Subject: Air-released holding clamp for size 20 rails

We build linear axes for machine tools and handling equipment. When air or power fails, a stopped axis can drift or drop. We need a pneumatic clamp that grips the profile rail by itself and lets go when air is applied. It only holds at standstill; it doesn't brake or guide.

With no air at all, it must hold 500 N along a lightly oiled rail (reckon friction at 0.1). Some users want 1,200 N while air at 5.5 bar is present, without losing the basic hold if that air fails. Shop air is 5.5 to 6 bar, through M5 fittings, with the hose from either side. Released, it mustn't drag on the rail. Plan for five million cycles at 5 to 60 °C, in coolant mist and fine chips. Our fitters must be able to take up wear without new parts.

The rail is size 20 to ISO 12090: 20 mm wide and 17.5 mm high. Only the plain flank from 14 to 16.6 mm above its foot may be gripped, never the ball tracks. The table face is 30 mm above the rail's foot and is drilled for four M5 screws on a 20 mm square, centred on the rail. Keep 3 mm free above the foot. Between the carriages there is 70 mm along the rail and 80 mm across, hose fittings apart. Mass should stay under 400 g.

We expect to sell 2,000 a year as a mid-priced component: reliability comes first, but cost counts. Our shop has the usual lathes, machining centres, grinders and presses. Local suppliers cast, forge, mould, bend sheet, heat-treat and plate, and we buy catalogue parts freely.

# The design

**What the rail and table leave free**

At a friction of 0.1, two jaws must each press with 2,500 N to hold 500 N, and with 6,000 N to hold 1,200 N. I aim for 3,000 N a jaw without air, to leave room for spring tolerance and wear. The stored force comes from springs. The height is 27 mm at most, and only 12.5 mm lies between rail and table.

**Multiplying a small piston's force**

A spring pressing straight on the jaw needs a piston that can overcome 2,500 N at 5.5 bar. That is 2,500 / 0.55 = 4,545 mm², or 76 mm across, which can't fit. The force has to be multiplied.

One cylinder over the rail would serve both jaws, but a 9 mm bore there gives only 64 × 0.55 = 35 N. Cylinders lying across the rail have under 30 mm on each side, less than the 34 mm that the spring alone fills at full stroke. So one cylinder lies along the rail on each side, with its axis 21.5 mm from the middle. Each drives a wedge into a chamber behind its jaw.

**A wedge that rolls**

A plain sliding wedge loses. With a 3% slope and greased faces at 0.1 friction, the 109 N that the spring delivers (worked out below) gives 109 / (0.03 + 0.2) = 474 N, and the wedge then sticks when pulled back.

I put the wedge between two 5 × 12 mm rollers. The outer one rolls on a fixed plug, the inner one on the jaw. The rollers travel half as far as the wedge, so a 6% slope over an 8 mm stroke moves the jaw 8 / 2 × 0.06 = 0.24 mm. The force ratio is 33.

Slopes this shallow leave little travel, so I budget it:

- 0.07 mm is clearance to the rail when open.
- The other 0.17 mm covers the give of body and rollers, estimated at 0.05 mm on springs and 0.13 mm boosted, and some wear.

The wedge's foot floats sideways in a T-slot, so the piston takes no side load. An acetal cage carries the rollers. At full release the wedge's shoulder pulls the cage back to its start, so the rollers can't creep.

**Spring against air**

The main spring has 1.8 mm wire, is 16.5 mm outside and has 9.5 active coils. Its rate is 81,500 × 1.8⁴ / (8 × 14.7³ × 9.5) = 3.5 N/mm. From 63.5 mm free it gives about 133 N open, 118 N on the rail and 104 N at the stop.

Allowing 7 N of tolerance and 9 N of seal friction, the piston must beat 149 N. A 19 mm bore gives 283.5 × 0.55 = 156 N; an 18 mm bore would give 140 N and stall.

On the rail, (118 − 9) × 33.3, less about 130 N for the jaw's return springs and 3% for rolling, leaves about 3,400 N a jaw. For the higher hold, air enters behind the pistons and adds to the springs. At 6 bar this makes about 8,600 N a jaw, which is the load case for every part in the path.

Roller pressure is then 0.418 × √(8,600 × 210,000 / (11.2 × 2.5)) = 3,360 MPa. That calls for hardened steel on every rolling face: 100Cr6 for the wedge, 440C stainless for jaw and plug.

**Gripping only the plain flank**

The jaw's end is relieved by 0.3 mm except for a land 1.8 mm high, 14.2 to 16.0 mm above the rail's foot. A dowel in a keyway keeps it upright. The close-fitting jaw head takes the holding force into the chamber wall, while the shank passes its window with play.

Two disc springs draw the jaw back. Across the whole setting range each stands 0.45 to 0.77 mm high, between flat (0.40) and free (0.90).

The plug's M18x0.75 thread shifts rollers, wedge and jaw by up to 0.2 mm each way. This centres the jaws and takes up wear. A nylon pellet in the thread holds the setting.

**The body as frame and manifold**

The jaw forces close through a 10.5 mm bridge over the rail. In aluminium the body's share of the give would triple, and only 0.17 mm is available. I choose 42CrMo4, nickel plated against coolant.

Two cross ducts join M5 ports on both sides, so the hose can come from either. One feeds the wedge chambers for release. The other serves the spring rooms; it breathes through a sintered filter, or takes the boost fitting. Spare ports get set screws.

**Making 2,000 a year**

- The body is almost all bores, threads and flat faces, so a casting would save little cutting. It is milled from quenched and tempered bar and ground on top. Each bore and its seats are cut from one side.
- Caps and pistons are turned, the caps from 303 stainless and the pistons from 6061-T6, hard anodised.
- Jaws and plugs are turned, hardened and then ground; wedges are milled first. All carry grinding stock, and all cutting comes before hardening.
- The cage is moulded, open to one side so the tool needs no slides.
- The main springs are coiled, ground and shot peened. The pellets are cut from rod.
- Rollers, disc springs, dowels, O-rings, set screws and filter are bought.

**Putting it together**

Through each side bore go the jaw seal, disc springs and jaw. The dowel is pressed in from the cylinder, and the piston follows with its slot facing the side bore. Rollers and wedge are stood in the cage on the bench, and the set drops through the side bore, foot into T-slot. Plug, pellet and seal close the chamber. A set screw seals the lengthwise air duct on each side. The main spring follows and is compressed in a fixture while the cap, with high-strength retaining compound on its thread, is tightened. Set screws then close the spare ports, and the filter goes in. With the compound cured and air on, the plugs are set to equal gaps on a gauge rail.

**Check against the brief**

- 500 N without air: about 680 N when newly set, or 630 N with the weakest springs. Just before the piston's stop, these give (104 − 7 − 9) × 33.3, less return springs and rolling, or about 2,700 N a jaw, which holds 540 N. Seal friction is a guess, so 500 N isn't shown there. I rate it at 600 N, which needs the plugs reset by about 0.04 mm of wear. Friction is to be tested.
- 1,200 N with air: met by calculation, about 1,600 N at 5.5 bar. I rate it at 1,300 N.
- Basic hold if the boost air fails: as without air; the springs act regardless.
- Release at 5.5 bar: not shown. The strongest spring leaves only 7 N in hand, with seal friction assumed. This has to be measured; above 16 N, the spring or bore must change.
- No drag: to be tested. Each jaw stands 0.07 mm clear if the clamp is centred, and the carriages must not shift sideways by more. Fitters should tighten the table screws with it closed.
- Grip on the plain flank only: met, 14.2 to 16.0 mm.
- Wear without new parts: met, up to 0.2 mm a side at the plugs, less what centring has used. Left unset, the piston reaches its stop at an estimated 0.11 mm of wear, or 0.04 mm when boosted, and the hold falls away. A hanging axis could then drop, so the manual has its drive regularly pull down against the closed clamp until this bears its rated hold, weight included, with nobody beneath. The interval has to be worked out from the wear in the cycle test, and each pull costs the user a short stop.
- Space: met, 60 mm along the rail and 72.2 mm across with the filter, with 4 mm free above the foot.
- Table screws and M5 ports on both sides: met, with four M5 threads on a 20 mm square and two ports a side.
- Mass: met, 360 g.
- Five million cycles, temperature, mist and chips: to be tested. The open spring carries about 1,000 MPa, so it must be peened and preset. The fatigue life of spring, rolling faces and channel corners has to be worked out first.
- Cost: not costed; parts and assembly must be priced for 2,000 a year before release.

Weak spots that remain:

- The body is 66 mm wide, 3 mm more than a flanged carriage.
- Metal under the large bores thins to 0.9 mm at the seal seats and 0.6 mm at their lead-ins. Its stress under boost is still to be calculated.
- I estimate 345 MPa in the channel's corners when boosted on a table, but 650 MPa unbolted, about the bar's minimum yield strength, so the manual must forbid boosting it unmounted.
- Boosted, each jaw's land presses on the rail with 8,600 / 12 = 717 MPa, so marking of the flank is to be tested. If it marks, the land must grow.
- The long stroke costs air: 4.5 cm³ is swept over the full stroke, before dead volume.
- The caps hold back a loaded spring and come off only in a fixture. Thread sealant would let a fitter unscrew one in the field, so high-strength retaining compound must hold their threads. It isn't in the model yet, which still has sealant there. The torque that breaks it is to be tested before the clamp is sold, and a worn piston seal sends the clamp back to us.

design.py (build123d, millimetres) builds the pieces and their assembly, and ends with product, the parts list, where each made piece names the folder of its shop programs. Its other words: bodies: what moves as one, the first standing still; flexible: thin and springy; order: each copy with the way it comes from, and how far; show: about six seconds of the product at work; stands: false if it is held, hung or bolted down; mounted: what a wall, door or bench holds; part_of: the larger machine; yearly: how many are made in a year; spec: the ratings, loads, sizes and flows of such a product; fills: oil, gas, sand, potting or vacuum in a vessel, not drawn.

FILE: design.py
"""Spring-closed pneumatic clamp for a size 20 profile rail."""
from math import atan, cos, degrees, pi, radians, tan

from build123d import *


# Body. x runs along the rail from the cap face; sizes in y count outward from the rail's middle.
LENGTH, WIDTH, HEIGHT = 39, 66, 26
SIDE_Y = WIDTH / 2
EDGE, SINK = 0.3, 0.2  # chamfers on outside edges, and at the mouths of threads and bores
RAIL_W, RAIL_FOOT = 20, -4  # profile rail 20 (ISO 12090): the top face stands 30 above its foot
FLANK_Z = RAIL_FOOT + 14  # the ball tracks end here, and the plain flank of the rail's head runs 2.6 further up
CHANNEL_W, CHANNEL_H, CHANNEL_R = 20.6, 15.5, 1.524
MOUNT_X, MOUNT_PITCH = 20.5, 20
M5, M5_PITCH, M5_CORE = 5, 0.8, 4.2  # table holes and air ports
M5_DEEP, M5_DRILLED = 6, 7.2
CORD, GLAND, GLAND_W = 1, 0.8, 1.3  # O-rings of cap, plug and jaw, and their grooves
SEAT_PLAY = 0.2  # a seal seat is this much wider than the thread behind it, clear of the tap's crests
LEAD, MOUTH = 30, 0.3  # lead-in for the seals: its angle, and how far it opens a seat on each side

# Cylinders
BORE_Y, BORE_Z = 21.5, 11
BORE_D, BORE_DEEP = 19, 18.5
CAP_THREAD, CAP_PITCH, CAP_SEAT, CAP_TAPPED = 20, 0.75, 1.7, 5.6  # M20x0.75, tapped 1.5 pitches past the cap's thread
CAP_CORE, CAP_CORE_DEEP = 19.4, 6.75  # the piston's seal, 19.3 across, passes clear of the crests
TUNNEL_D = 10.5  # leads the piston's boss and the release air between cylinder and chamber

# Wedge chambers
JAW_X, JAW_Z = 28.5, 10
PLUG_THREAD, PLUG_PITCH, PLUG_SEAT, PLUG_TAPPED = 18, 0.75, 2.3, 6.3  # M18x0.75, tapped 1.5 pitches past the deepest setting
PLUG_CORE, PLUG_CORE_DEEP = 17.3, 7.5  # the jaw passes clear of the crests
CHAMBER_D, FLOOR_Y, WINDOW_D = 17, 12.4, 8
NEST_D, NEST_DEEP = 16.5, 0.7  # the chamber's drilled end, which centres the disc springs
KEY_D, KEY_L, KEY_SUNK, KEY_Y, KEY_Z = 2, 4, 0.2, 15.2, 14.5  # dowel in the cylinder's floor that keeps the jaw upright

# Air: the release port feeds both chambers, the boost port (with the filter) both spring rooms
PORT_Z, PORT_OFFSET = 20.8, 6.7
RELEASE_X, BOOST_X = JAW_X + PORT_OFFSET, JAW_X - PORT_OFFSET
DUCT_Y, DUCT_Z, M3, M3_PITCH = 16, 22.3, 3, 0.5
DUCT_D, M3_DEEP = 2.5, 4.5
NOTCH_D, NOTCH_W, NOTCH_OFFSET = 12, 1.5, 6.2  # crescents that open the bores to the ducts
BLADE_OFFSET = 4  # a second crescent in the chamber clears the open wedge and leads the air past the rollers

# Spring cap
CAP_D, CAP_L, CAP_EDGE = 20, 21, 0.5
COLLAR_D, COLLAR_L = 21.4, 1
CAP_SPIGOT, CAP_BORE, CAP_FLOOR = 5.5, 17, 1.2
PILOT_D, PILOT_L = 19.1, 0.6  # centres the cap against the spring before its thread starts

# Piston and main spring: 133 N open, 118 N on the rail and 104 N on the stop, against 156 N of air at 5.5 bar
STROKE = 8
PISTON_D, PISTON_L = BORE_D - 0.1, BORE_DEEP - CAP_SPIGOT - STROKE
PISTON_CORD, GROOVE_D, GROOVE_W, FRONT_LAND = 1.5, 16.35, 2, 1.2
POCKET_DEEP = 0.8
BOSS_D, BOSS_L = 9, 6
TEE_W, TEE_H, TEE_FLOOR, TEE_MOUTH = 6.7, 1.6, 3, 4.5
CHASE_W, CHASE_DEEP, CHASE_PITCH = 3.175, 0.4, 12.5
SPRING_D, SPRING_WIRE, SPRING_COILS, SPRING_FREE = 16.5, 1.8, 9.5, 63.5
PISTON_X = BORE_DEEP - PISTON_L
SPRING_X = CAP_FLOOR - CAP_L
SPRING_L = PISTON_X + POCKET_DEEP - SPRING_X

# Wedge gear, greased for life. The rollers travel half as far as the wedge, so 6% multiplies the force by 33
SLOPE = 0.06
ROLLER_D, ROLLER_L, ROLLER_R = 5, 12, 0.4
WEDGE_L, WEDGE_T, WEDGE_R = 13.5, 1.8, 1  # WEDGE_T: its thickness between the rollers when closed
BLADE_L, BLADE_H, BLADE_CORNER, NECK_H = 5.1, 11.8, 1.9, 2.5  # the blade is wider than the rollers' straight part
FOOT_L, FOOT_H = 1.5, 6.5
JAW_TRAVEL = STROKE / 2 * SLOPE
WEDGE_X = BORE_DEEP + TEE_FLOOR
ROLLER_X = JAW_X + STROKE / 4
FLAT_Y = 22.6
WEDGE_Y = FLAT_Y - WEDGE_T / 2
FOOT_T = WEDGE_T + (ROLLER_X - WEDGE_X) * SLOPE
OUTER_Y = FLAT_Y + ROLLER_D / 2
INNER_Y = FLAT_Y - WEDGE_T - ROLLER_D / 2 / cos(atan(SLOPE))

# Cage: sizes along the rail count from the rollers' axes, heights from their lower ends
CAGE_W, CAGE_H, CAGE_BASE, CAGE_FRONT, CAGE_SOLE = 11.4, 7.5, 2, 3.9, 2.6
CAGE_SLOT, CAGE_LIPS, CAGE_PLAY, DRAFT = 3, 4, 0.08, 0.5
LUG_T, LUG_H, TAIL_Z = 1.2, 3.7, 2.5
LUG_X = WEDGE_X + WEDGE_L - BLADE_L - ROLLER_X - STROKE / 2 - CAGE_PLAY

# Jaw: only its head fits closely, and only its land touches the rail
JAW_PLAY, SHANK_PLAY, FORK_PLAY = 0.03, 0.2, 0.1  # the nickel takes half of JAW_PLAY
GAP = 0.07  # to the rail when open. Of the other 0.17 of its travel, body and rollers give 0.05 on springs and 0.13 boosted
LAND_Z, LAND_H, LAND_PROUD, SHANK_LEAD, SHANK_R = FLANK_Z + 0.2, 1.8, 0.3, 0.6, 0.5
FORK_W, FORK_L, FORK_R, PRONG_W = CAGE_BASE + ROLLER_L + FORK_PLAY, 10, 0.381, 8
DISC_D, DISC_BORE, DISC_T, DISC_FITTED = 16, 8.2, 0.4, 0.55  # two return springs DIN 2093 C16, each 0.9 high when free
JAW_D, JAW_HEAD_D = WINDOW_D - SHANK_PLAY, CHAMBER_D - JAW_PLAY
JAW_GLAND_D = JAW_D + 2 * GLAND
JAW_Y = RAIL_W / 2 + GAP - JAW_TRAVEL
JAW_L = INNER_Y - ROLLER_D / 2 - JAW_Y
JAW_SHANK = FLOOR_Y + 2 * DISC_FITTED - JAW_Y
KEYWAY_W, KEYWAY_X = KEY_D + FORK_PLAY, JAW_X - BORE_DEEP - KEY_SUNK - KEY_L

# Adjusting plug
SETTING = 0.2  # its range each way; it is sunk as much, and so stays clear of the filter and the air fitting
PIN_D, PIN_PITCH = 3, 9.6
PLUG_LAND, PLUG_LEAD, PIN_DEEP = 0.6, 0.5, 1.6
PELLET_D, PELLET_L, PELLET_HOLE, PELLET_Z = 2, 1.5, 1.9, 1.8  # nylon lock in its thread
PLUG_Y = OUTER_Y + ROLLER_D / 2
PLUG_L = SIDE_Y - SETTING - PLUG_Y

# Vent filter
FILTER_L, FILTER_AF, FILTER_CORNERS = 6.2, 8, 8.8
FILTER_BASE, FILTER_HEX, FILTER_NOSE_D, FILTER_R = 1.3, 2.8, 7.4, 1
SINTER_D, SINTER_SUNK, PORE_D, PORE_PITCH = 5.2, 0.2, 0.5, 1
FILTER_SHANK, SINTER_T = 4, 1.5

UP = (Align.CENTER, Align.CENTER, Align.MIN)
DOWN = (Align.CENTER, Align.CENTER, Align.MAX)
SIDES = (-1, 1)  # near, far


def along(side, x, y=BORE_Y, z=BORE_Z):
    """A place on a cylinder's axis: z along the rail, x outward."""
    return Location(Plane((x, side * y, z), x_dir=(0, side, 0), z_dir=(1, 0, 0)))


def across(side, y, x=JAW_X, z=JAW_Z, way=1):
    """A place on a jaw's axis: z outward (inward if way is -1), x along the rail."""
    return Location(Plane((x, side * y, z), x_dir=(1, 0, 0), z_dir=(0, side * way, 0)))


def notch_centre(bore, toward, offset=NOTCH_OFFSET):
    """The middle of a crescent that runs from a bore toward a point."""
    centre = Vector(bore) + (Vector(toward) - Vector(bore)).normalized() * offset
    return centre.X, centre.Y


VENT_NOTCH = notch_centre((BORE_Y, BORE_Z), (DUCT_Y, DUCT_Z))  # y, z
FEED_NOTCH = notch_centre((JAW_X, JAW_Z), (RELEASE_X, PORT_Z))  # x, z
BLADE_NOTCH = notch_centre((JAW_X, JAW_Z), (WEDGE_X + WEDGE_L - BLADE_L - STROKE, BORE_Z + BLADE_H / 2), BLADE_OFFSET)


def lead_in(step):
    """The length of a lead-in that closes by step on each side."""
    return step / tan(radians(LEAD))


def turned(*outline):
    """A solid of revolution about z, from its (radius, z) corners."""
    with BuildPart() as solid:
        with BuildSketch(Plane.XZ):
            Polygon(*outline, align=None)
        revolve(axis=Axis.Z)
    return solid.part


def drilled_hole(d, deep, sink=SINK):
    """The room of a chamfered hole that runs down from z = 0 and ends in the drill's point."""
    return turned((0, 0), (d / 2 + sink, 0), (d / 2, -SINK), (d / 2, -deep), (0, -deep - d / 2 / tan(radians(59))))


def tapped_hole(d, deep, core, drilled):
    """The same with a thread of size d."""
    return drilled_hole(core, drilled) + turned((0, 0), (d / 2 + SINK, 0), (d / 2, -SINK), (d / 2, -deep), (0, -deep))


def threaded_mouth(thread_d, core_d, bore_d, seat_deep, tapped, core_deep):
    """The (radius, depth) corners of a bore's mouth: lead-in, seal seat, thread, and lead-in to the bore."""
    seat, major, core, bore = (thread_d + SEAT_PLAY) / 2, thread_d / 2, core_d / 2, bore_d / 2
    return [(0, 0), (seat + MOUTH, 0), (seat, lead_in(MOUTH)), (seat, seat_deep), (major, seat_deep), (major, tapped),
            (core, tapped), (core, core_deep), (bore, core_deep + lead_in(core - bore))]


def cylinder_room():
    """From the cap face inward: mouth, bore and tunnel."""
    return turned(*threaded_mouth(CAP_THREAD, CAP_CORE, BORE_D, CAP_SEAT, CAP_TAPPED, CAP_CORE_DEEP),
                  (BORE_D / 2, BORE_DEEP), (TUNNEL_D / 2, BORE_DEEP), (TUNNEL_D / 2, JAW_X), (0, JAW_X))


def chamber_room():
    """From the side face inward: mouth, chamber, the jaw's seal seat and its window."""
    floor, gland = SIDE_Y - FLOOR_Y, JAW_GLAND_D / 2
    return turned(*threaded_mouth(PLUG_THREAD, PLUG_CORE, CHAMBER_D, PLUG_SEAT, PLUG_TAPPED, PLUG_CORE_DEEP),
                  (CHAMBER_D / 2, floor - NEST_DEEP), (NEST_D / 2, floor - NEST_DEEP), (NEST_D / 2, floor), (gland + SINK, floor),
                  (gland, floor + SINK), (gland, floor + GLAND_W), (WINDOW_D / 2, floor + GLAND_W), (WINDOW_D / 2, SIDE_Y), (0, SIDE_Y))


def make_body():
    cylinder, chamber = cylinder_room(), chamber_room()
    m5_hole = tapped_hole(M5, M5_DEEP, M5_CORE, M5_DRILLED)
    duct = Rot(Y=180) * tapped_hole(M3, M3_DEEP, DUCT_D, BOOST_X + DUCT_D / 2)
    with BuildPart() as body:
        Box(LENGTH, WIDTH, HEIGHT, align=(Align.MIN, Align.CENTER, Align.MIN))
        chamfer(body.edges() - body.edges().group_by(Axis.Z)[0], EDGE)
        with BuildSketch(Plane.YZ):  # rail channel
            RectangleRounded(CHANNEL_W, 2 * CHANNEL_H, CHANNEL_R)
        extrude(amount=LENGTH, mode=Mode.SUBTRACT)
        with Locations((MOUNT_X, 0, HEIGHT)), GridLocations(MOUNT_PITCH, MOUNT_PITCH, 2, 2):  # table holes
            add(m5_hole, mode=Mode.SUBTRACT)
        for side in SIDES:
            add(along(side, 0) * cylinder, mode=Mode.SUBTRACT)
            add(across(side, SIDE_Y, way=-1) * chamber, mode=Mode.SUBTRACT)
            add(along(side, 0, DUCT_Y, DUCT_Z) * duct, mode=Mode.SUBTRACT)
            with Locations(*[across(side, SIDE_Y, x, PORT_Z) for x in (RELEASE_X, BOOST_X)]):  # ports
                add(m5_hole, mode=Mode.SUBTRACT)
            with Locations(along(side, CAP_CORE_DEEP, *VENT_NOTCH)):
                Cylinder(NOTCH_D / 2, NOTCH_W, align=DOWN, mode=Mode.SUBTRACT)
            with Locations(*[across(side, WEDGE_Y, *centre) for centre in (FEED_NOTCH, BLADE_NOTCH)]):
                Cylinder(NOTCH_D / 2, 2 * NOTCH_W, mode=Mode.SUBTRACT)
            with Locations(along(side, BORE_DEEP, KEY_Y, KEY_Z)):
                Cylinder(KEY_D / 2, JAW_X - BORE_DEEP, align=UP, mode=Mode.SUBTRACT)
        with Locations(*[across(1, 0, x, PORT_Z) for x in (RELEASE_X, BOOST_X)]):  # cross ducts
            Cylinder(DUCT_D / 2, WIDTH, mode=Mode.SUBTRACT)
    return body.part


def make_cap():
    """Its collar seats on the body at z = 0; its rim stops the piston."""
    r, collar, major, root = CAP_D / 2, COLLAR_D / 2, CAP_THREAD / 2, (CAP_THREAD + SEAT_PLAY) / 2 - GLAND
    groove, pilot, step = CAP_SEAT - GLAND_W, PILOT_D / 2, CAP_SPIGOT - PILOT_L
    with BuildPart() as cap:
        with BuildSketch(Plane.XZ):
            Polygon((0, -CAP_L), (r - CAP_EDGE, -CAP_L), (r, CAP_EDGE - CAP_L), (r, -COLLAR_L), (collar - SINK, -COLLAR_L),
                    (collar, SINK - COLLAR_L), (collar, 0), (major, 0), (major, groove), (root, groove), (root, CAP_SEAT),
                    (major, CAP_SEAT), (major, step - major + pilot), (pilot, step), (pilot, CAP_SPIGOT), (0, CAP_SPIGOT), align=None)
        revolve(axis=Axis.Z)
        with Locations((0, 0, SPRING_X)):  # spring room
            Cylinder(CAP_BORE / 2, CAP_SPIGOT - SPRING_X, align=UP, mode=Mode.SUBTRACT)
    return cap.part


def make_piston():
    r, groove = PISTON_D / 2, PISTON_L - FRONT_LAND
    with BuildPart() as piston:
        with BuildSketch(Plane.XZ):
            Polygon((0, 0), (r - SINK, 0), (r, SINK), (r, groove - GROOVE_W), (GROOVE_D / 2, groove - GROOVE_W), (GROOVE_D / 2, groove),
                    (r, groove), (r, PISTON_L - EDGE), (r - EDGE, PISTON_L), (0, PISTON_L), align=None)
        revolve(axis=Axis.Z)
        with Locations((0, 0, PISTON_L)), GridLocations(0, CHASE_PITCH, 1, 2):  # they let air under the closed piston
            Box(PISTON_D, CHASE_W, CHASE_DEEP, align=DOWN, mode=Mode.SUBTRACT)
        Cylinder(BOSS_D / 2, PISTON_L + BOSS_L, align=UP)
        Cylinder(CAP_BORE / 2, POCKET_DEEP, align=UP, mode=Mode.SUBTRACT)  # spring seat
        with Locations((0, 0, PISTON_L + TEE_FLOOR)):  # T-slot: the wedge drops into it from the side bore, and floats there
            Box(PISTON_D, TEE_W, TEE_H, align=UP, mode=Mode.SUBTRACT)
            Box(PISTON_D, TEE_MOUTH, BOSS_L, align=UP, mode=Mode.SUBTRACT)
    return piston.part


def make_main_spring():
    with BuildPart() as spring:
        Cylinder(SPRING_D / 2, SPRING_L, align=UP)
        Hole(SPRING_D / 2 - SPRING_WIRE)
    return spring.part


def wedge_outline():
    """Foot, neck and blade. On opening, the blade's shoulder draws the cage back to its start."""
    with BuildSketch() as outline:
        with Locations((WEDGE_L, 0)):
            Rectangle(BLADE_L, BLADE_H, align=(Align.MAX, Align.CENTER))
        chamfer(outline.vertices().group_by(Axis.X)[-1], BLADE_CORNER)  # the rollers get here only with the jaw off the rail
        Rectangle(FOOT_L, FOOT_H, align=(Align.MIN, Align.CENTER))
        Rectangle(WEDGE_L, NECK_H, align=(Align.MIN, Align.CENTER))
        fillet(outline.vertices().filter_by_position(Axis.Y, -NECK_H / 2, NECK_H / 2), WEDGE_R)
    return outline.sketch


def make_wedge():
    """The flat face (z = 0) runs on the outer roller, the slope on the inner one."""
    outline = wedge_outline()
    with BuildPart() as wedge:
        extrude(outline, FOOT_T)
        split(bisect_by=Plane((0, 0, FOOT_T), z_dir=(SLOPE, 0, 1)), keep=Keep.BOTTOM)
    return wedge.part


def cage_block():
    """The cage's outside. Its lower corners are cut back to clear the round chamber at both ends of its travel."""
    tail = LUG_X - LUG_T
    with BuildPart() as block:
        with BuildSketch(Plane.XY.offset(CAGE_H)), Locations((tail, 0)):
            Rectangle(CAGE_FRONT - tail, CAGE_W, align=(Align.MIN, Align.CENTER))
        extrude(amount=-CAGE_H - CAGE_BASE, taper=DRAFT)
        chamfer(block.edges().group_by(Axis.Z)[0], EDGE)  # clear of the fork's rounded corner
        split(bisect_by=Plane((CAGE_SOLE, 0, -CAGE_BASE), z_dir=(-1, 0, 1)))
        split(bisect_by=Plane((-CAGE_SOLE, 0, -CAGE_BASE), z_dir=(CAGE_BASE + TAIL_Z, 0, -CAGE_SOLE - tail)))
    return block.part


def make_cage():
    """Both rollers stand on its base (z = 0), shut in by its lips, with the wedge between them. It slides between jaw and plug."""
    block = cage_block()
    with BuildPart() as cage:
        add(block)
        with BuildSketch():  # room for the rollers and the blade
            SlotCenterToCenter(ROLLER_D + WEDGE_T + JAW_TRAVEL, ROLLER_D + 2 * CAGE_PLAY, rotation=90)
            Rectangle(CAGE_LIPS, 2 * CAGE_W)
            with Locations((LUG_X, 0)):
                Rectangle(WEDGE_L, CAGE_SLOT, align=(Align.MIN, Align.CENTER))
        extrude(amount=CAGE_H, taper=-DRAFT, mode=Mode.SUBTRACT)
        with BuildSketch(Plane.XY.offset(LUG_H)):  # the wedge's neck passes over the lug
            Rectangle(WEDGE_L, CAGE_SLOT + 2 * LUG_H * tan(radians(DRAFT)), align=(Align.MAX, Align.CENTER))
        extrude(amount=CAGE_H, taper=-DRAFT, mode=Mode.SUBTRACT)
    return cage.part


def make_jaw():
    """Its land (z = 0) grips the rail. The inner roller runs on its head, and its fork keeps rollers and cage square; y is up."""
    shank, head, end = JAW_D / 2, JAW_HEAD_D / 2, JAW_L + FORK_L
    with BuildPart() as jaw:
        with BuildSketch(Plane.XZ) as section:
            Polygon((0, 0), (shank - SHANK_LEAD * tan(radians(LEAD)), 0), (shank, SHANK_LEAD), (shank, JAW_SHANK), (head - SINK, JAW_SHANK),
                    (head, JAW_SHANK + SINK), (head, end), (0, end), align=None)
            fillet(section.vertices().sort_by_distance((shank, JAW_SHANK))[0], SHANK_R)
        revolve(axis=Axis.Z)
        with BuildSketch():  # relief over the ball tracks
            Circle(shank)
            with Locations((0, LAND_Z - JAW_Z)):
                Rectangle(JAW_D, LAND_H, align=(Align.CENTER, Align.MIN), mode=Mode.SUBTRACT)
        extrude(amount=LAND_PROUD, mode=Mode.SUBTRACT)
        with BuildSketch(Plane.YZ), Locations((0, end)):  # fork
            RectangleRounded(FORK_W, 2 * FORK_L, FORK_R)
        extrude(amount=head, both=True, mode=Mode.SUBTRACT)
        with Locations((0, 0, JAW_L)), GridLocations(PRONG_W + head, 0, 2, 1):  # blunt edges on its prongs
            Box(head, JAW_HEAD_D, FORK_L, align=UP, mode=Mode.SUBTRACT)
        with BuildSketch():  # a keyway for each side of the clamp; the free one vents the disc springs' room
            for side in SIDES:
                SlotCenterPoint((side * head, KEY_Z - JAW_Z), (side * KEYWAY_X, KEY_Z - JAW_Z), KEYWAY_W)
        extrude(amount=end, mode=Mode.SUBTRACT)
    return jaw.part


def pellet_place():
    """On the plug's thread, with z outward."""
    return Pos(PLUG_THREAD / 2, 0, PELLET_Z) * Rot(Y=90)


def make_adjusting_plug():
    """The outer roller runs on its inner face (z = 0)."""
    r, root, land = PLUG_THREAD / 2, (PLUG_THREAD + SEAT_PLAY) / 2 - GLAND, PLUG_L - PLUG_LAND
    pin_hole, pellet_hole = drilled_hole(PIN_D, PIN_DEEP), drilled_hole(PELLET_HOLE, PELLET_L, 0)
    with BuildPart() as plug:
        with BuildSketch(Plane.XZ):
            Polygon((0, 0), (r - PLUG_LEAD, 0), (r, PLUG_LEAD), (r, land - GLAND_W), (root, land - GLAND_W),
                    (root, land), (r, land), (r, PLUG_L - SINK), (r - SINK, PLUG_L), (0, PLUG_L), align=None)
        revolve(axis=Axis.Z)
        with Locations((0, 0, PLUG_L)), GridLocations(0, PIN_PITCH, 1, 2):  # for a pin spanner
            add(pin_hole, mode=Mode.SUBTRACT)
        add(pellet_place() * pellet_hole, mode=Mode.SUBTRACT)
    return plug.part


def make_lock_pellet():
    """It stands as high as the plug's crests, so the body's thread squeezes into it and holds every setting."""
    with BuildPart() as pellet:
        Cylinder(PELLET_D / 2, PELLET_L, align=DOWN)
    return pellet.part


def make_roller():
    with BuildPart() as roller:
        Cylinder(ROLLER_D / 2, ROLLER_L)
        fillet(roller.edges().filter_by(GeomType.CIRCLE), ROLLER_R)
    return roller.part


def make_key_pin():
    with BuildPart() as pin:
        Cylinder(KEY_D / 2, KEY_L, align=UP)
        chamfer(pin.edges().filter_by(GeomType.CIRCLE), SINK)
    return pin.part


def make_disc_springs():
    outer, inner, top = DISC_D / 2, DISC_BORE / 2, 2 * DISC_FITTED
    return turned((outer, 0), (outer, DISC_T), (inner + SINK, DISC_FITTED), (outer, top - DISC_T), (outer, top),
                  (inner, DISC_FITTED + DISC_T), (inner, DISC_FITTED - DISC_T))


def make_o_ring(bore, cord=CORD):
    with BuildPart() as ring:
        Torus((bore + cord) / 2, cord / 2)
    return ring.part


def make_set_screw(d):
    """ISO 4026, as long as it is thick."""
    with BuildPart() as screw:
        Cylinder(d / 2, d, align=DOWN)
        chamfer(screw.edges().filter_by(GeomType.CIRCLE), d / 10)
        with BuildSketch():
            RegularPolygon(d / 4, 6, major_radius=False)
        extrude(amount=-d / 2, mode=Mode.SUBTRACT)
    return screw.part


def make_filter():
    with BuildPart() as housing:
        with BuildSketch(Plane.XY.offset(FILTER_BASE)):
            RegularPolygon(FILTER_AF / 2, 6, major_radius=False, rotation=30)
            Circle(FILTER_CORNERS / 2, mode=Mode.INTERSECT)
        extrude(amount=FILTER_HEX)
        Cylinder(FILTER_AF / 2, FILTER_BASE, align=UP)
        Cylinder(FILTER_NOSE_D / 2, FILTER_L, align=UP)
        fillet(housing.edges().group_by(Axis.Z)[-1], FILTER_R)
        Cylinder(M5 / 2, FILTER_SHANK, align=DOWN)
        with Locations((0, 0, FILTER_L)):
            CounterBoreHole(DUCT_D / 2, SINTER_D / 2, SINTER_SUNK + SINTER_T)
    return housing.part


def make_filter_disc():
    with BuildPart() as disc:
        Cylinder(SINTER_D / 2, SINTER_T, align=DOWN)
        with Locations((0, 0), *PolarLocations(PORE_PITCH, 6), *PolarLocations(2 * PORE_PITCH, 12, 15)):  # its pores
            Hole(PORE_D / 2)
    return disc.part


if __name__ == "__main__":
    piston_seal_x = BORE_DEEP - FRONT_LAND - GROOVE_W / 2
    plug_seal_y = PLUG_Y + PLUG_L - PLUG_LAND - GLAND_W / 2
    assembly = Compound(children=[
        Location() * make_body(),  # Body-1
        *[along(s, 0) * make_cap() for s in SIDES],  # Spring cap
        *[along(s, CAP_SEAT - GLAND_W / 2) * make_o_ring(18.5) for s in SIDES],  # Cap seal
        *[along(s, SPRING_X) * make_main_spring() for s in SIDES],  # Main spring
        *[along(s, PISTON_X) * make_piston() for s in SIDES],  # Piston
        *[along(s, piston_seal_x) * make_o_ring(16, PISTON_CORD) for s in SIDES],  # Piston seal
        *[across(s, FLAT_Y, WEDGE_X, BORE_Z, -1) * make_wedge() for s in SIDES],  # Wedge
        *[Pos(ROLLER_X, s * (JAW_Y + JAW_L + CAGE_PLAY + CAGE_W / 2), BORE_Z - ROLLER_L / 2) * make_cage() for s in SIDES],  # Cage
        *[Pos(ROLLER_X, s * y, BORE_Z) * make_roller() for y in (INNER_Y, OUTER_Y) for s in SIDES],  # Roller
        *[across(s, JAW_Y) * Rot(Z=90 + 90 * s) * make_jaw() for s in SIDES],  # Jaw
        *[along(s, BORE_DEEP + KEY_SUNK, KEY_Y, KEY_Z) * make_key_pin() for s in SIDES],  # Key pin
        *[across(s, FLOOR_Y - GLAND_W / 2) * make_o_ring(7.5) for s in SIDES],  # Jaw seal
        *[across(s, FLOOR_Y) * make_disc_springs() for s in SIDES],  # Jaw spring
        *[across(s, PLUG_Y) * make_adjusting_plug() for s in SIDES],  # Adjusting plug
        *[across(s, PLUG_Y) * pellet_place() * make_lock_pellet() for s in SIDES],  # Lock pellet
        *[across(s, plug_seal_y) * make_o_ring(16.5) for s in SIDES],  # Plug seal
        *[along(s, 0, DUCT_Y, DUCT_Z) * Rot(Y=180) * make_set_screw(M3) for s in SIDES],  # Duct plug
        *[across(1, SIDE_Y, x, PORT_Z) * make_set_screw(M5) for x in (RELEASE_X, BOOST_X)],  # Port plug
        across(-1, SIDE_Y, BOOST_X, PORT_Z) * make_filter(),  # Vent filter-1
        across(-1, SIDE_Y + FILTER_L - SINTER_SUNK, BOOST_X, PORT_Z) * make_filter_disc(),  # Filter disc-1
    ])


def thread(d, pitch, start, end, male=True):
    return {"male": male, "d": d, "pitch": pitch, "from": start, "to": end}


def half(n, side, name):
    """Bodies, motion and order of assembly of one side's mechanism."""
    piston, floating, cage, inner, outer, jaw, setting = (
        f"{name} {part}" for part in ("piston", "wedge", "cage", "inner roller", "outer roller", "jaw", "plug"))
    wedge, plug, cap, inner_roller, outer_roller = f"Wedge-{n}", f"Adjusting plug-{n}", f"Spring cap-{n}", f"Roller-{n}", f"Roller-{n + 2}"
    pellet, key = f"Lock pellet-{n}", f"Key pin-{n}"
    out, back, ahead, up, y = [0, side, 0], [-1, 0, 0], [1, 0, 0], [0, 0, 1], side * BORE_Y
    slope, run = [-1, -side * SLOPE, 0], STROKE / (1 + cos(atan(SLOPE)))  # the wedge runs as far through the cage as the cage over the jaw
    spin, rolling = degrees(2 / ROLLER_D), {"friction": True, "planet": True}  # degrees of a roller for each mm of that run
    turn = 360 * SETTING / PLUG_PITCH
    return {
        "bodies": {piston: [f"Piston-{n}", f"Piston seal-{n}"], floating: [wedge], cage: [f"Cage-{n}"], inner: [inner_roller],
                   outer: [outer_roller], jaw: [f"Jaw-{n}"], setting: [plug, f"Plug seal-{n}", pellet]},
        # The cap and the screws that close the ducts take thread sealant
        "joins": [*[[copy, "Body-1", "glue"] for copy in (cap, f"Duct plug-{n}", f"Port plug-{n}")], [key, "Body-1", "press"], [pellet, plug, "press"]],
        # The strokes are those without a rail; on one, the piston halts 3.8 before its stop, or 1.2 when boosted
        "joints": [
            {"name": setting, "type": "screw", "on": "frame", "moves": setting, "at": [JAW_X, side * PLUG_Y, JAW_Z], "axis": out,
             "pitch": PLUG_PITCH, "range": [-turn, turn], "holds_by": [pellet, "Body-1"]},
            {"name": piston, "type": "slide", "on": "frame", "moves": piston, "at": [BORE_DEEP, y, BORE_Z], "axis": back, "range": [0, STROKE]},
            {"name": jaw, "type": "slide", "on": "frame", "moves": jaw, "at": [JAW_X, side * FLOOR_Y, JAW_Z], "axis": out,
             "range": [-SETTING, JAW_TRAVEL + SETTING]},
            {"name": cage, "type": "slide", "on": jaw, "moves": cage, "at": [ROLLER_X, y, BORE_Z], "axis": back, "range": [0, run]},
            {"name": floating, "type": "slide", "on": cage, "moves": floating, "at": [WEDGE_X, y, BORE_Z], "axis": slope, "range": [0, run]},
            {"name": inner, "type": "hinge", "on": cage, "moves": inner, "at": [ROLLER_X, side * INNER_Y, BORE_Z], "axis": [0, 0, side]},
            {"name": outer, "type": "turn-slide", "on": cage, "moves": outer, "at": [ROLLER_X, side * OUTER_Y, BORE_Z], "axis": out,
             "about": [0, 0, -side], "range": {"slide": [-JAW_TRAVEL, 0], "turn": [0, run * spin]}}],
        "loops": [{"between": [piston, floating], "type": "slot", "at": [WEDGE_X, y, BORE_Z], "axis": up, "along": out}],  # the T-slot
        "stops": [{"joint": piston, "at": 0, "between": [f"Piston-{n}", "Body-1"]},
                  {"joint": piston, "at": STROKE, "between": [f"Piston-{n}", cap]}],
        "couples": [{"follows": inner, "drive": floating, "ratio": spin, "between": [inner_roller, wedge], **rolling},
                    {"follows": f"{outer}.turn", "drive": floating, "ratio": spin, "between": [outer_roller, wedge], **rolling},
                    {"follows": cage, "drive": inner, "ratio": radians(ROLLER_D / 2), "between": [f"Jaw-{n}", inner_roller], **rolling}],
        "followers": [{"joint": f"{outer}.slide", "between": [outer_roller, wedge], "toward": -1},
                      {"joint": jaw, "between": [outer_roller, plug], "toward": 1}],
        "springs": [
            {"copy": f"Main spring-{n}", "from": ["frame", [SPRING_X, y, BORE_Z]], "to": [piston, [SPRING_X + SPRING_L, y, BORE_Z]]},
            {"copy": f"Jaw spring-{n}", "from": ["frame", [JAW_X, side * FLOOR_Y, JAW_Z]], "to": [jaw, [JAW_X, side * (JAW_Y + JAW_SHANK), JAW_Z]]}],
        # Seals, bores and wedge gear go in greased. Cage, rollers and wedge are put together on the bench
        "order": [
            *[{"put": [f"{piece}-{n}"], "from": out, "travel": 25} for piece in ("Jaw seal", "Jaw spring", "Jaw")],
            {"put": [key], "from": back, "travel": 25},
            {"group": piston, "steps": [{"put": [f"Piston-{n}"]}, {"put": [f"Piston seal-{n}"], "from": ahead, "travel": 12}]},
            {"put": [f"@{piston}"], "from": back, "travel": 30},
            {"group": cage, "steps": [{"put": [f"Cage-{n}"]}, {"put": [inner_roller, outer_roller], "from": up, "travel": 10},
                                      {"put": [wedge], "from": up, "travel": 15}]},
            {"put": [f"@{cage}"], "from": out, "travel": 20},
            {"group": setting, "steps": [{"put": [plug]}, {"put": [pellet], "from": ahead, "travel": 3},
                                         {"put": [f"Plug seal-{n}"], "from": out, "travel": 5}]},
            {"put": [f"@{setting}"], "from": out, "travel": 10},
            {"put": [f"Duct plug-{n}"], "from": back, "travel": 5},
            {"put": [f"Main spring-{n}"], "from": back, "travel": 20},
            {"group": f"{name} cap", "steps": [{"put": [cap]}, {"put": [f"Cap seal-{n}"], "from": ahead, "travel": 8}]},
            {"put": [f"@{name} cap"], "from": back, "travel": 30}]}


NEAR, FAR = half(1, -1, "near"), half(2, 1, "far")
FILTER = "M5 vent silencer, brass with sintered bronze disc"
JAW_FORCE, FRICTION = 3000, 0.1  # N from each jaw on springs: they hold 600 N
BOOSTED = 8600  # N from each jaw at 6 bar; the rated 1300 N takes 6500
OPENS_AT, PRESSURE = 5.5, 6  # bar

product = {
    "name": "Pneumatic rail clamp, spring closed, size 20",
    "yearly": 2000,
    "part_of": "linear axis of a machine",
    "stands": False,
    "mounted": ["Body-1"],
    "pieces": {
        "Body": {"folder": "body", "material": "alloy steel 42CrMo4", "finish": "nickel", "threads": [
            *[thread(CAP_THREAD, CAP_PITCH, [CAP_SEAT, s * BORE_Y, BORE_Z], [CAP_TAPPED, s * BORE_Y, BORE_Z], False) for s in SIDES],
            *[thread(PLUG_THREAD, PLUG_PITCH, [JAW_X, s * (SIDE_Y - PLUG_SEAT), JAW_Z], [JAW_X, s * (SIDE_Y - PLUG_TAPPED), JAW_Z], False) for s in SIDES]]},
        "Spring cap": {"folder": "cap", "material": "stainless steel 303", "finish": "stainless steel",
                       "threads": [thread(CAP_THREAD, CAP_PITCH, [0, 0, CAP_SEAT], [0, 0, CAP_SPIGOT - PILOT_L])]},
        "Adjusting plug": {"folder": "adjusting_plug", "material": "stainless steel 440C", "finish": "grey steel",
                           "threads": [thread(PLUG_THREAD, PLUG_PITCH, [0, 0, 0], [0, 0, PLUG_L - PLUG_LAND - GLAND_W])]},
        "Jaw": {"folder": "jaw", "material": "stainless steel 440C", "finish": "ground steel"},
        "Wedge": {"folder": "wedge", "material": "bearing steel 100Cr6", "finish": "ground steel"},
        "Piston": {"folder": "piston", "material": "aluminium 6061-T6", "finish": "dark grey anodised aluminium"},
        "Cage": {"folder": "cage", "material": "acetal (POM)", "finish": "white plastic"},
        "Main spring": {"folder": "main_spring", "material": "spring steel", "finish": "phosphated, dark grey"},
        "Lock pellet": {"folder": "lock_pellet", "material": "PA6", "finish": "white plastic"},
        "Roller": {"bought": "cylindrical roller 5 x 12, crowned, hardened 60 HRC", "material": "bearing steel", "finish": "ground steel", "grams": 1.8},
        "Key pin": {"bought": "ISO2338 2x4"},
        "Jaw spring": {"bought": "two disc springs in series, DIN 2093 C, 16 x 8.2 x 0.4, 154 N", "material": "spring steel 51CrV4",
                       "finish": "phosphated, dark grey", "grams": 0.94, "flexible": True},
        "Piston seal": {"bought": "ORING 16x1.5", "material": "rubber NBR"},
        "Cap seal": {"bought": "ORING 18.5x1", "material": "rubber NBR"},
        "Plug seal": {"bought": "ORING 16.5x1", "material": "rubber NBR"},
        "Jaw seal": {"bought": "ORING 7.5x1", "material": "rubber NBR"},
        "Duct plug": {"bought": "ISO4026 M3x3", "finish": "stainless steel"},
        "Port plug": {"bought": "ISO4026 M5x5", "finish": "stainless steel"},
        "Vent filter": {"bought": FILTER, "material": "brass", "finish": "brass", "grams": 2.5,
                        "threads": [thread(M5, M5_PITCH, [0, 0, 0], [0, 0, -FILTER_SHANK])]},
        "Filter disc": {"bought": FILTER, "material": "sintered bronze", "finish": "bronze", "grams": 0.2},
    },
    "bodies": {"frame": ["Body-1"], **NEAR["bodies"], **FAR["bodies"]},
    **{key: NEAR[key] + FAR[key] for key in ("joins", "joints", "stops", "loops", "couples", "followers", "springs")},
    "order": [{"put": ["Body-1"]}, *NEAR["order"], *FAR["order"],
              {"put": ["Port plug-1", "Port plug-2"], "from": [0, 1, 0], "travel": 8},
              {"put": ["Vent filter-1", "Filter disc-1"], "from": [0, -1, 0], "travel": 8}],
    "fills": [{"in": "Body-1", "of": "lithium grease", "litres": 0.0005}],  # on the wedge gear, the bores and the seals
    "show": [{"move": {"near piston": at, "far piston": at}, "seconds": 1.5} for at in (STROKE, 0, STROKE, 0)],
    "spec": {
        "size": [CAP_L + LENGTH, WIDTH + FILTER_L, HEIGHT],
        "grams": 360,
        "mates": [["Body-1", "flange block 20", [JAW_X, 0, RAIL_FOOT], [1, 0, 0]], ["Body-1", "M5"]],
        "work": [{"drive": f"{name} piston", "out": f"{name} jaw", "travel": JAW_TRAVEL, **way} for name in ("near", "far")
                 for way in ({"by": "spring", "newtons": JAW_FORCE}, {"by": "fluid", "rated": OPENS_AT / 10 * pi * BORE_D ** 2 / 4})],
        "loads": [{"in": "Body-1", "bar": PRESSURE},
                  *[{"on": f"Jaw-{n}", "newtons": newtons, "way": way, "at": [JAW_X, s * JAW_Y, BORE_Z]}
                    for n, s in enumerate(SIDES, 1) for newtons, way in ((BOOSTED, [0, s, 0]), (BOOSTED * FRICTION, [1, 0, 0]))]],
        "flows": [{"of": "air", "bar": PRESSURE, "in": [x, M5_DEEP - SIDE_Y, PORT_Z], "out": end, "bore": 1.5}
                  for s in SIDES for x, end in ((RELEASE_X, [BORE_DEEP + BOSS_L, s * BORE_Y, BORE_Z - BLADE_H / 2]), (BOOST_X, [0, s * BORE_Y, BORE_Z]))],
    },
}
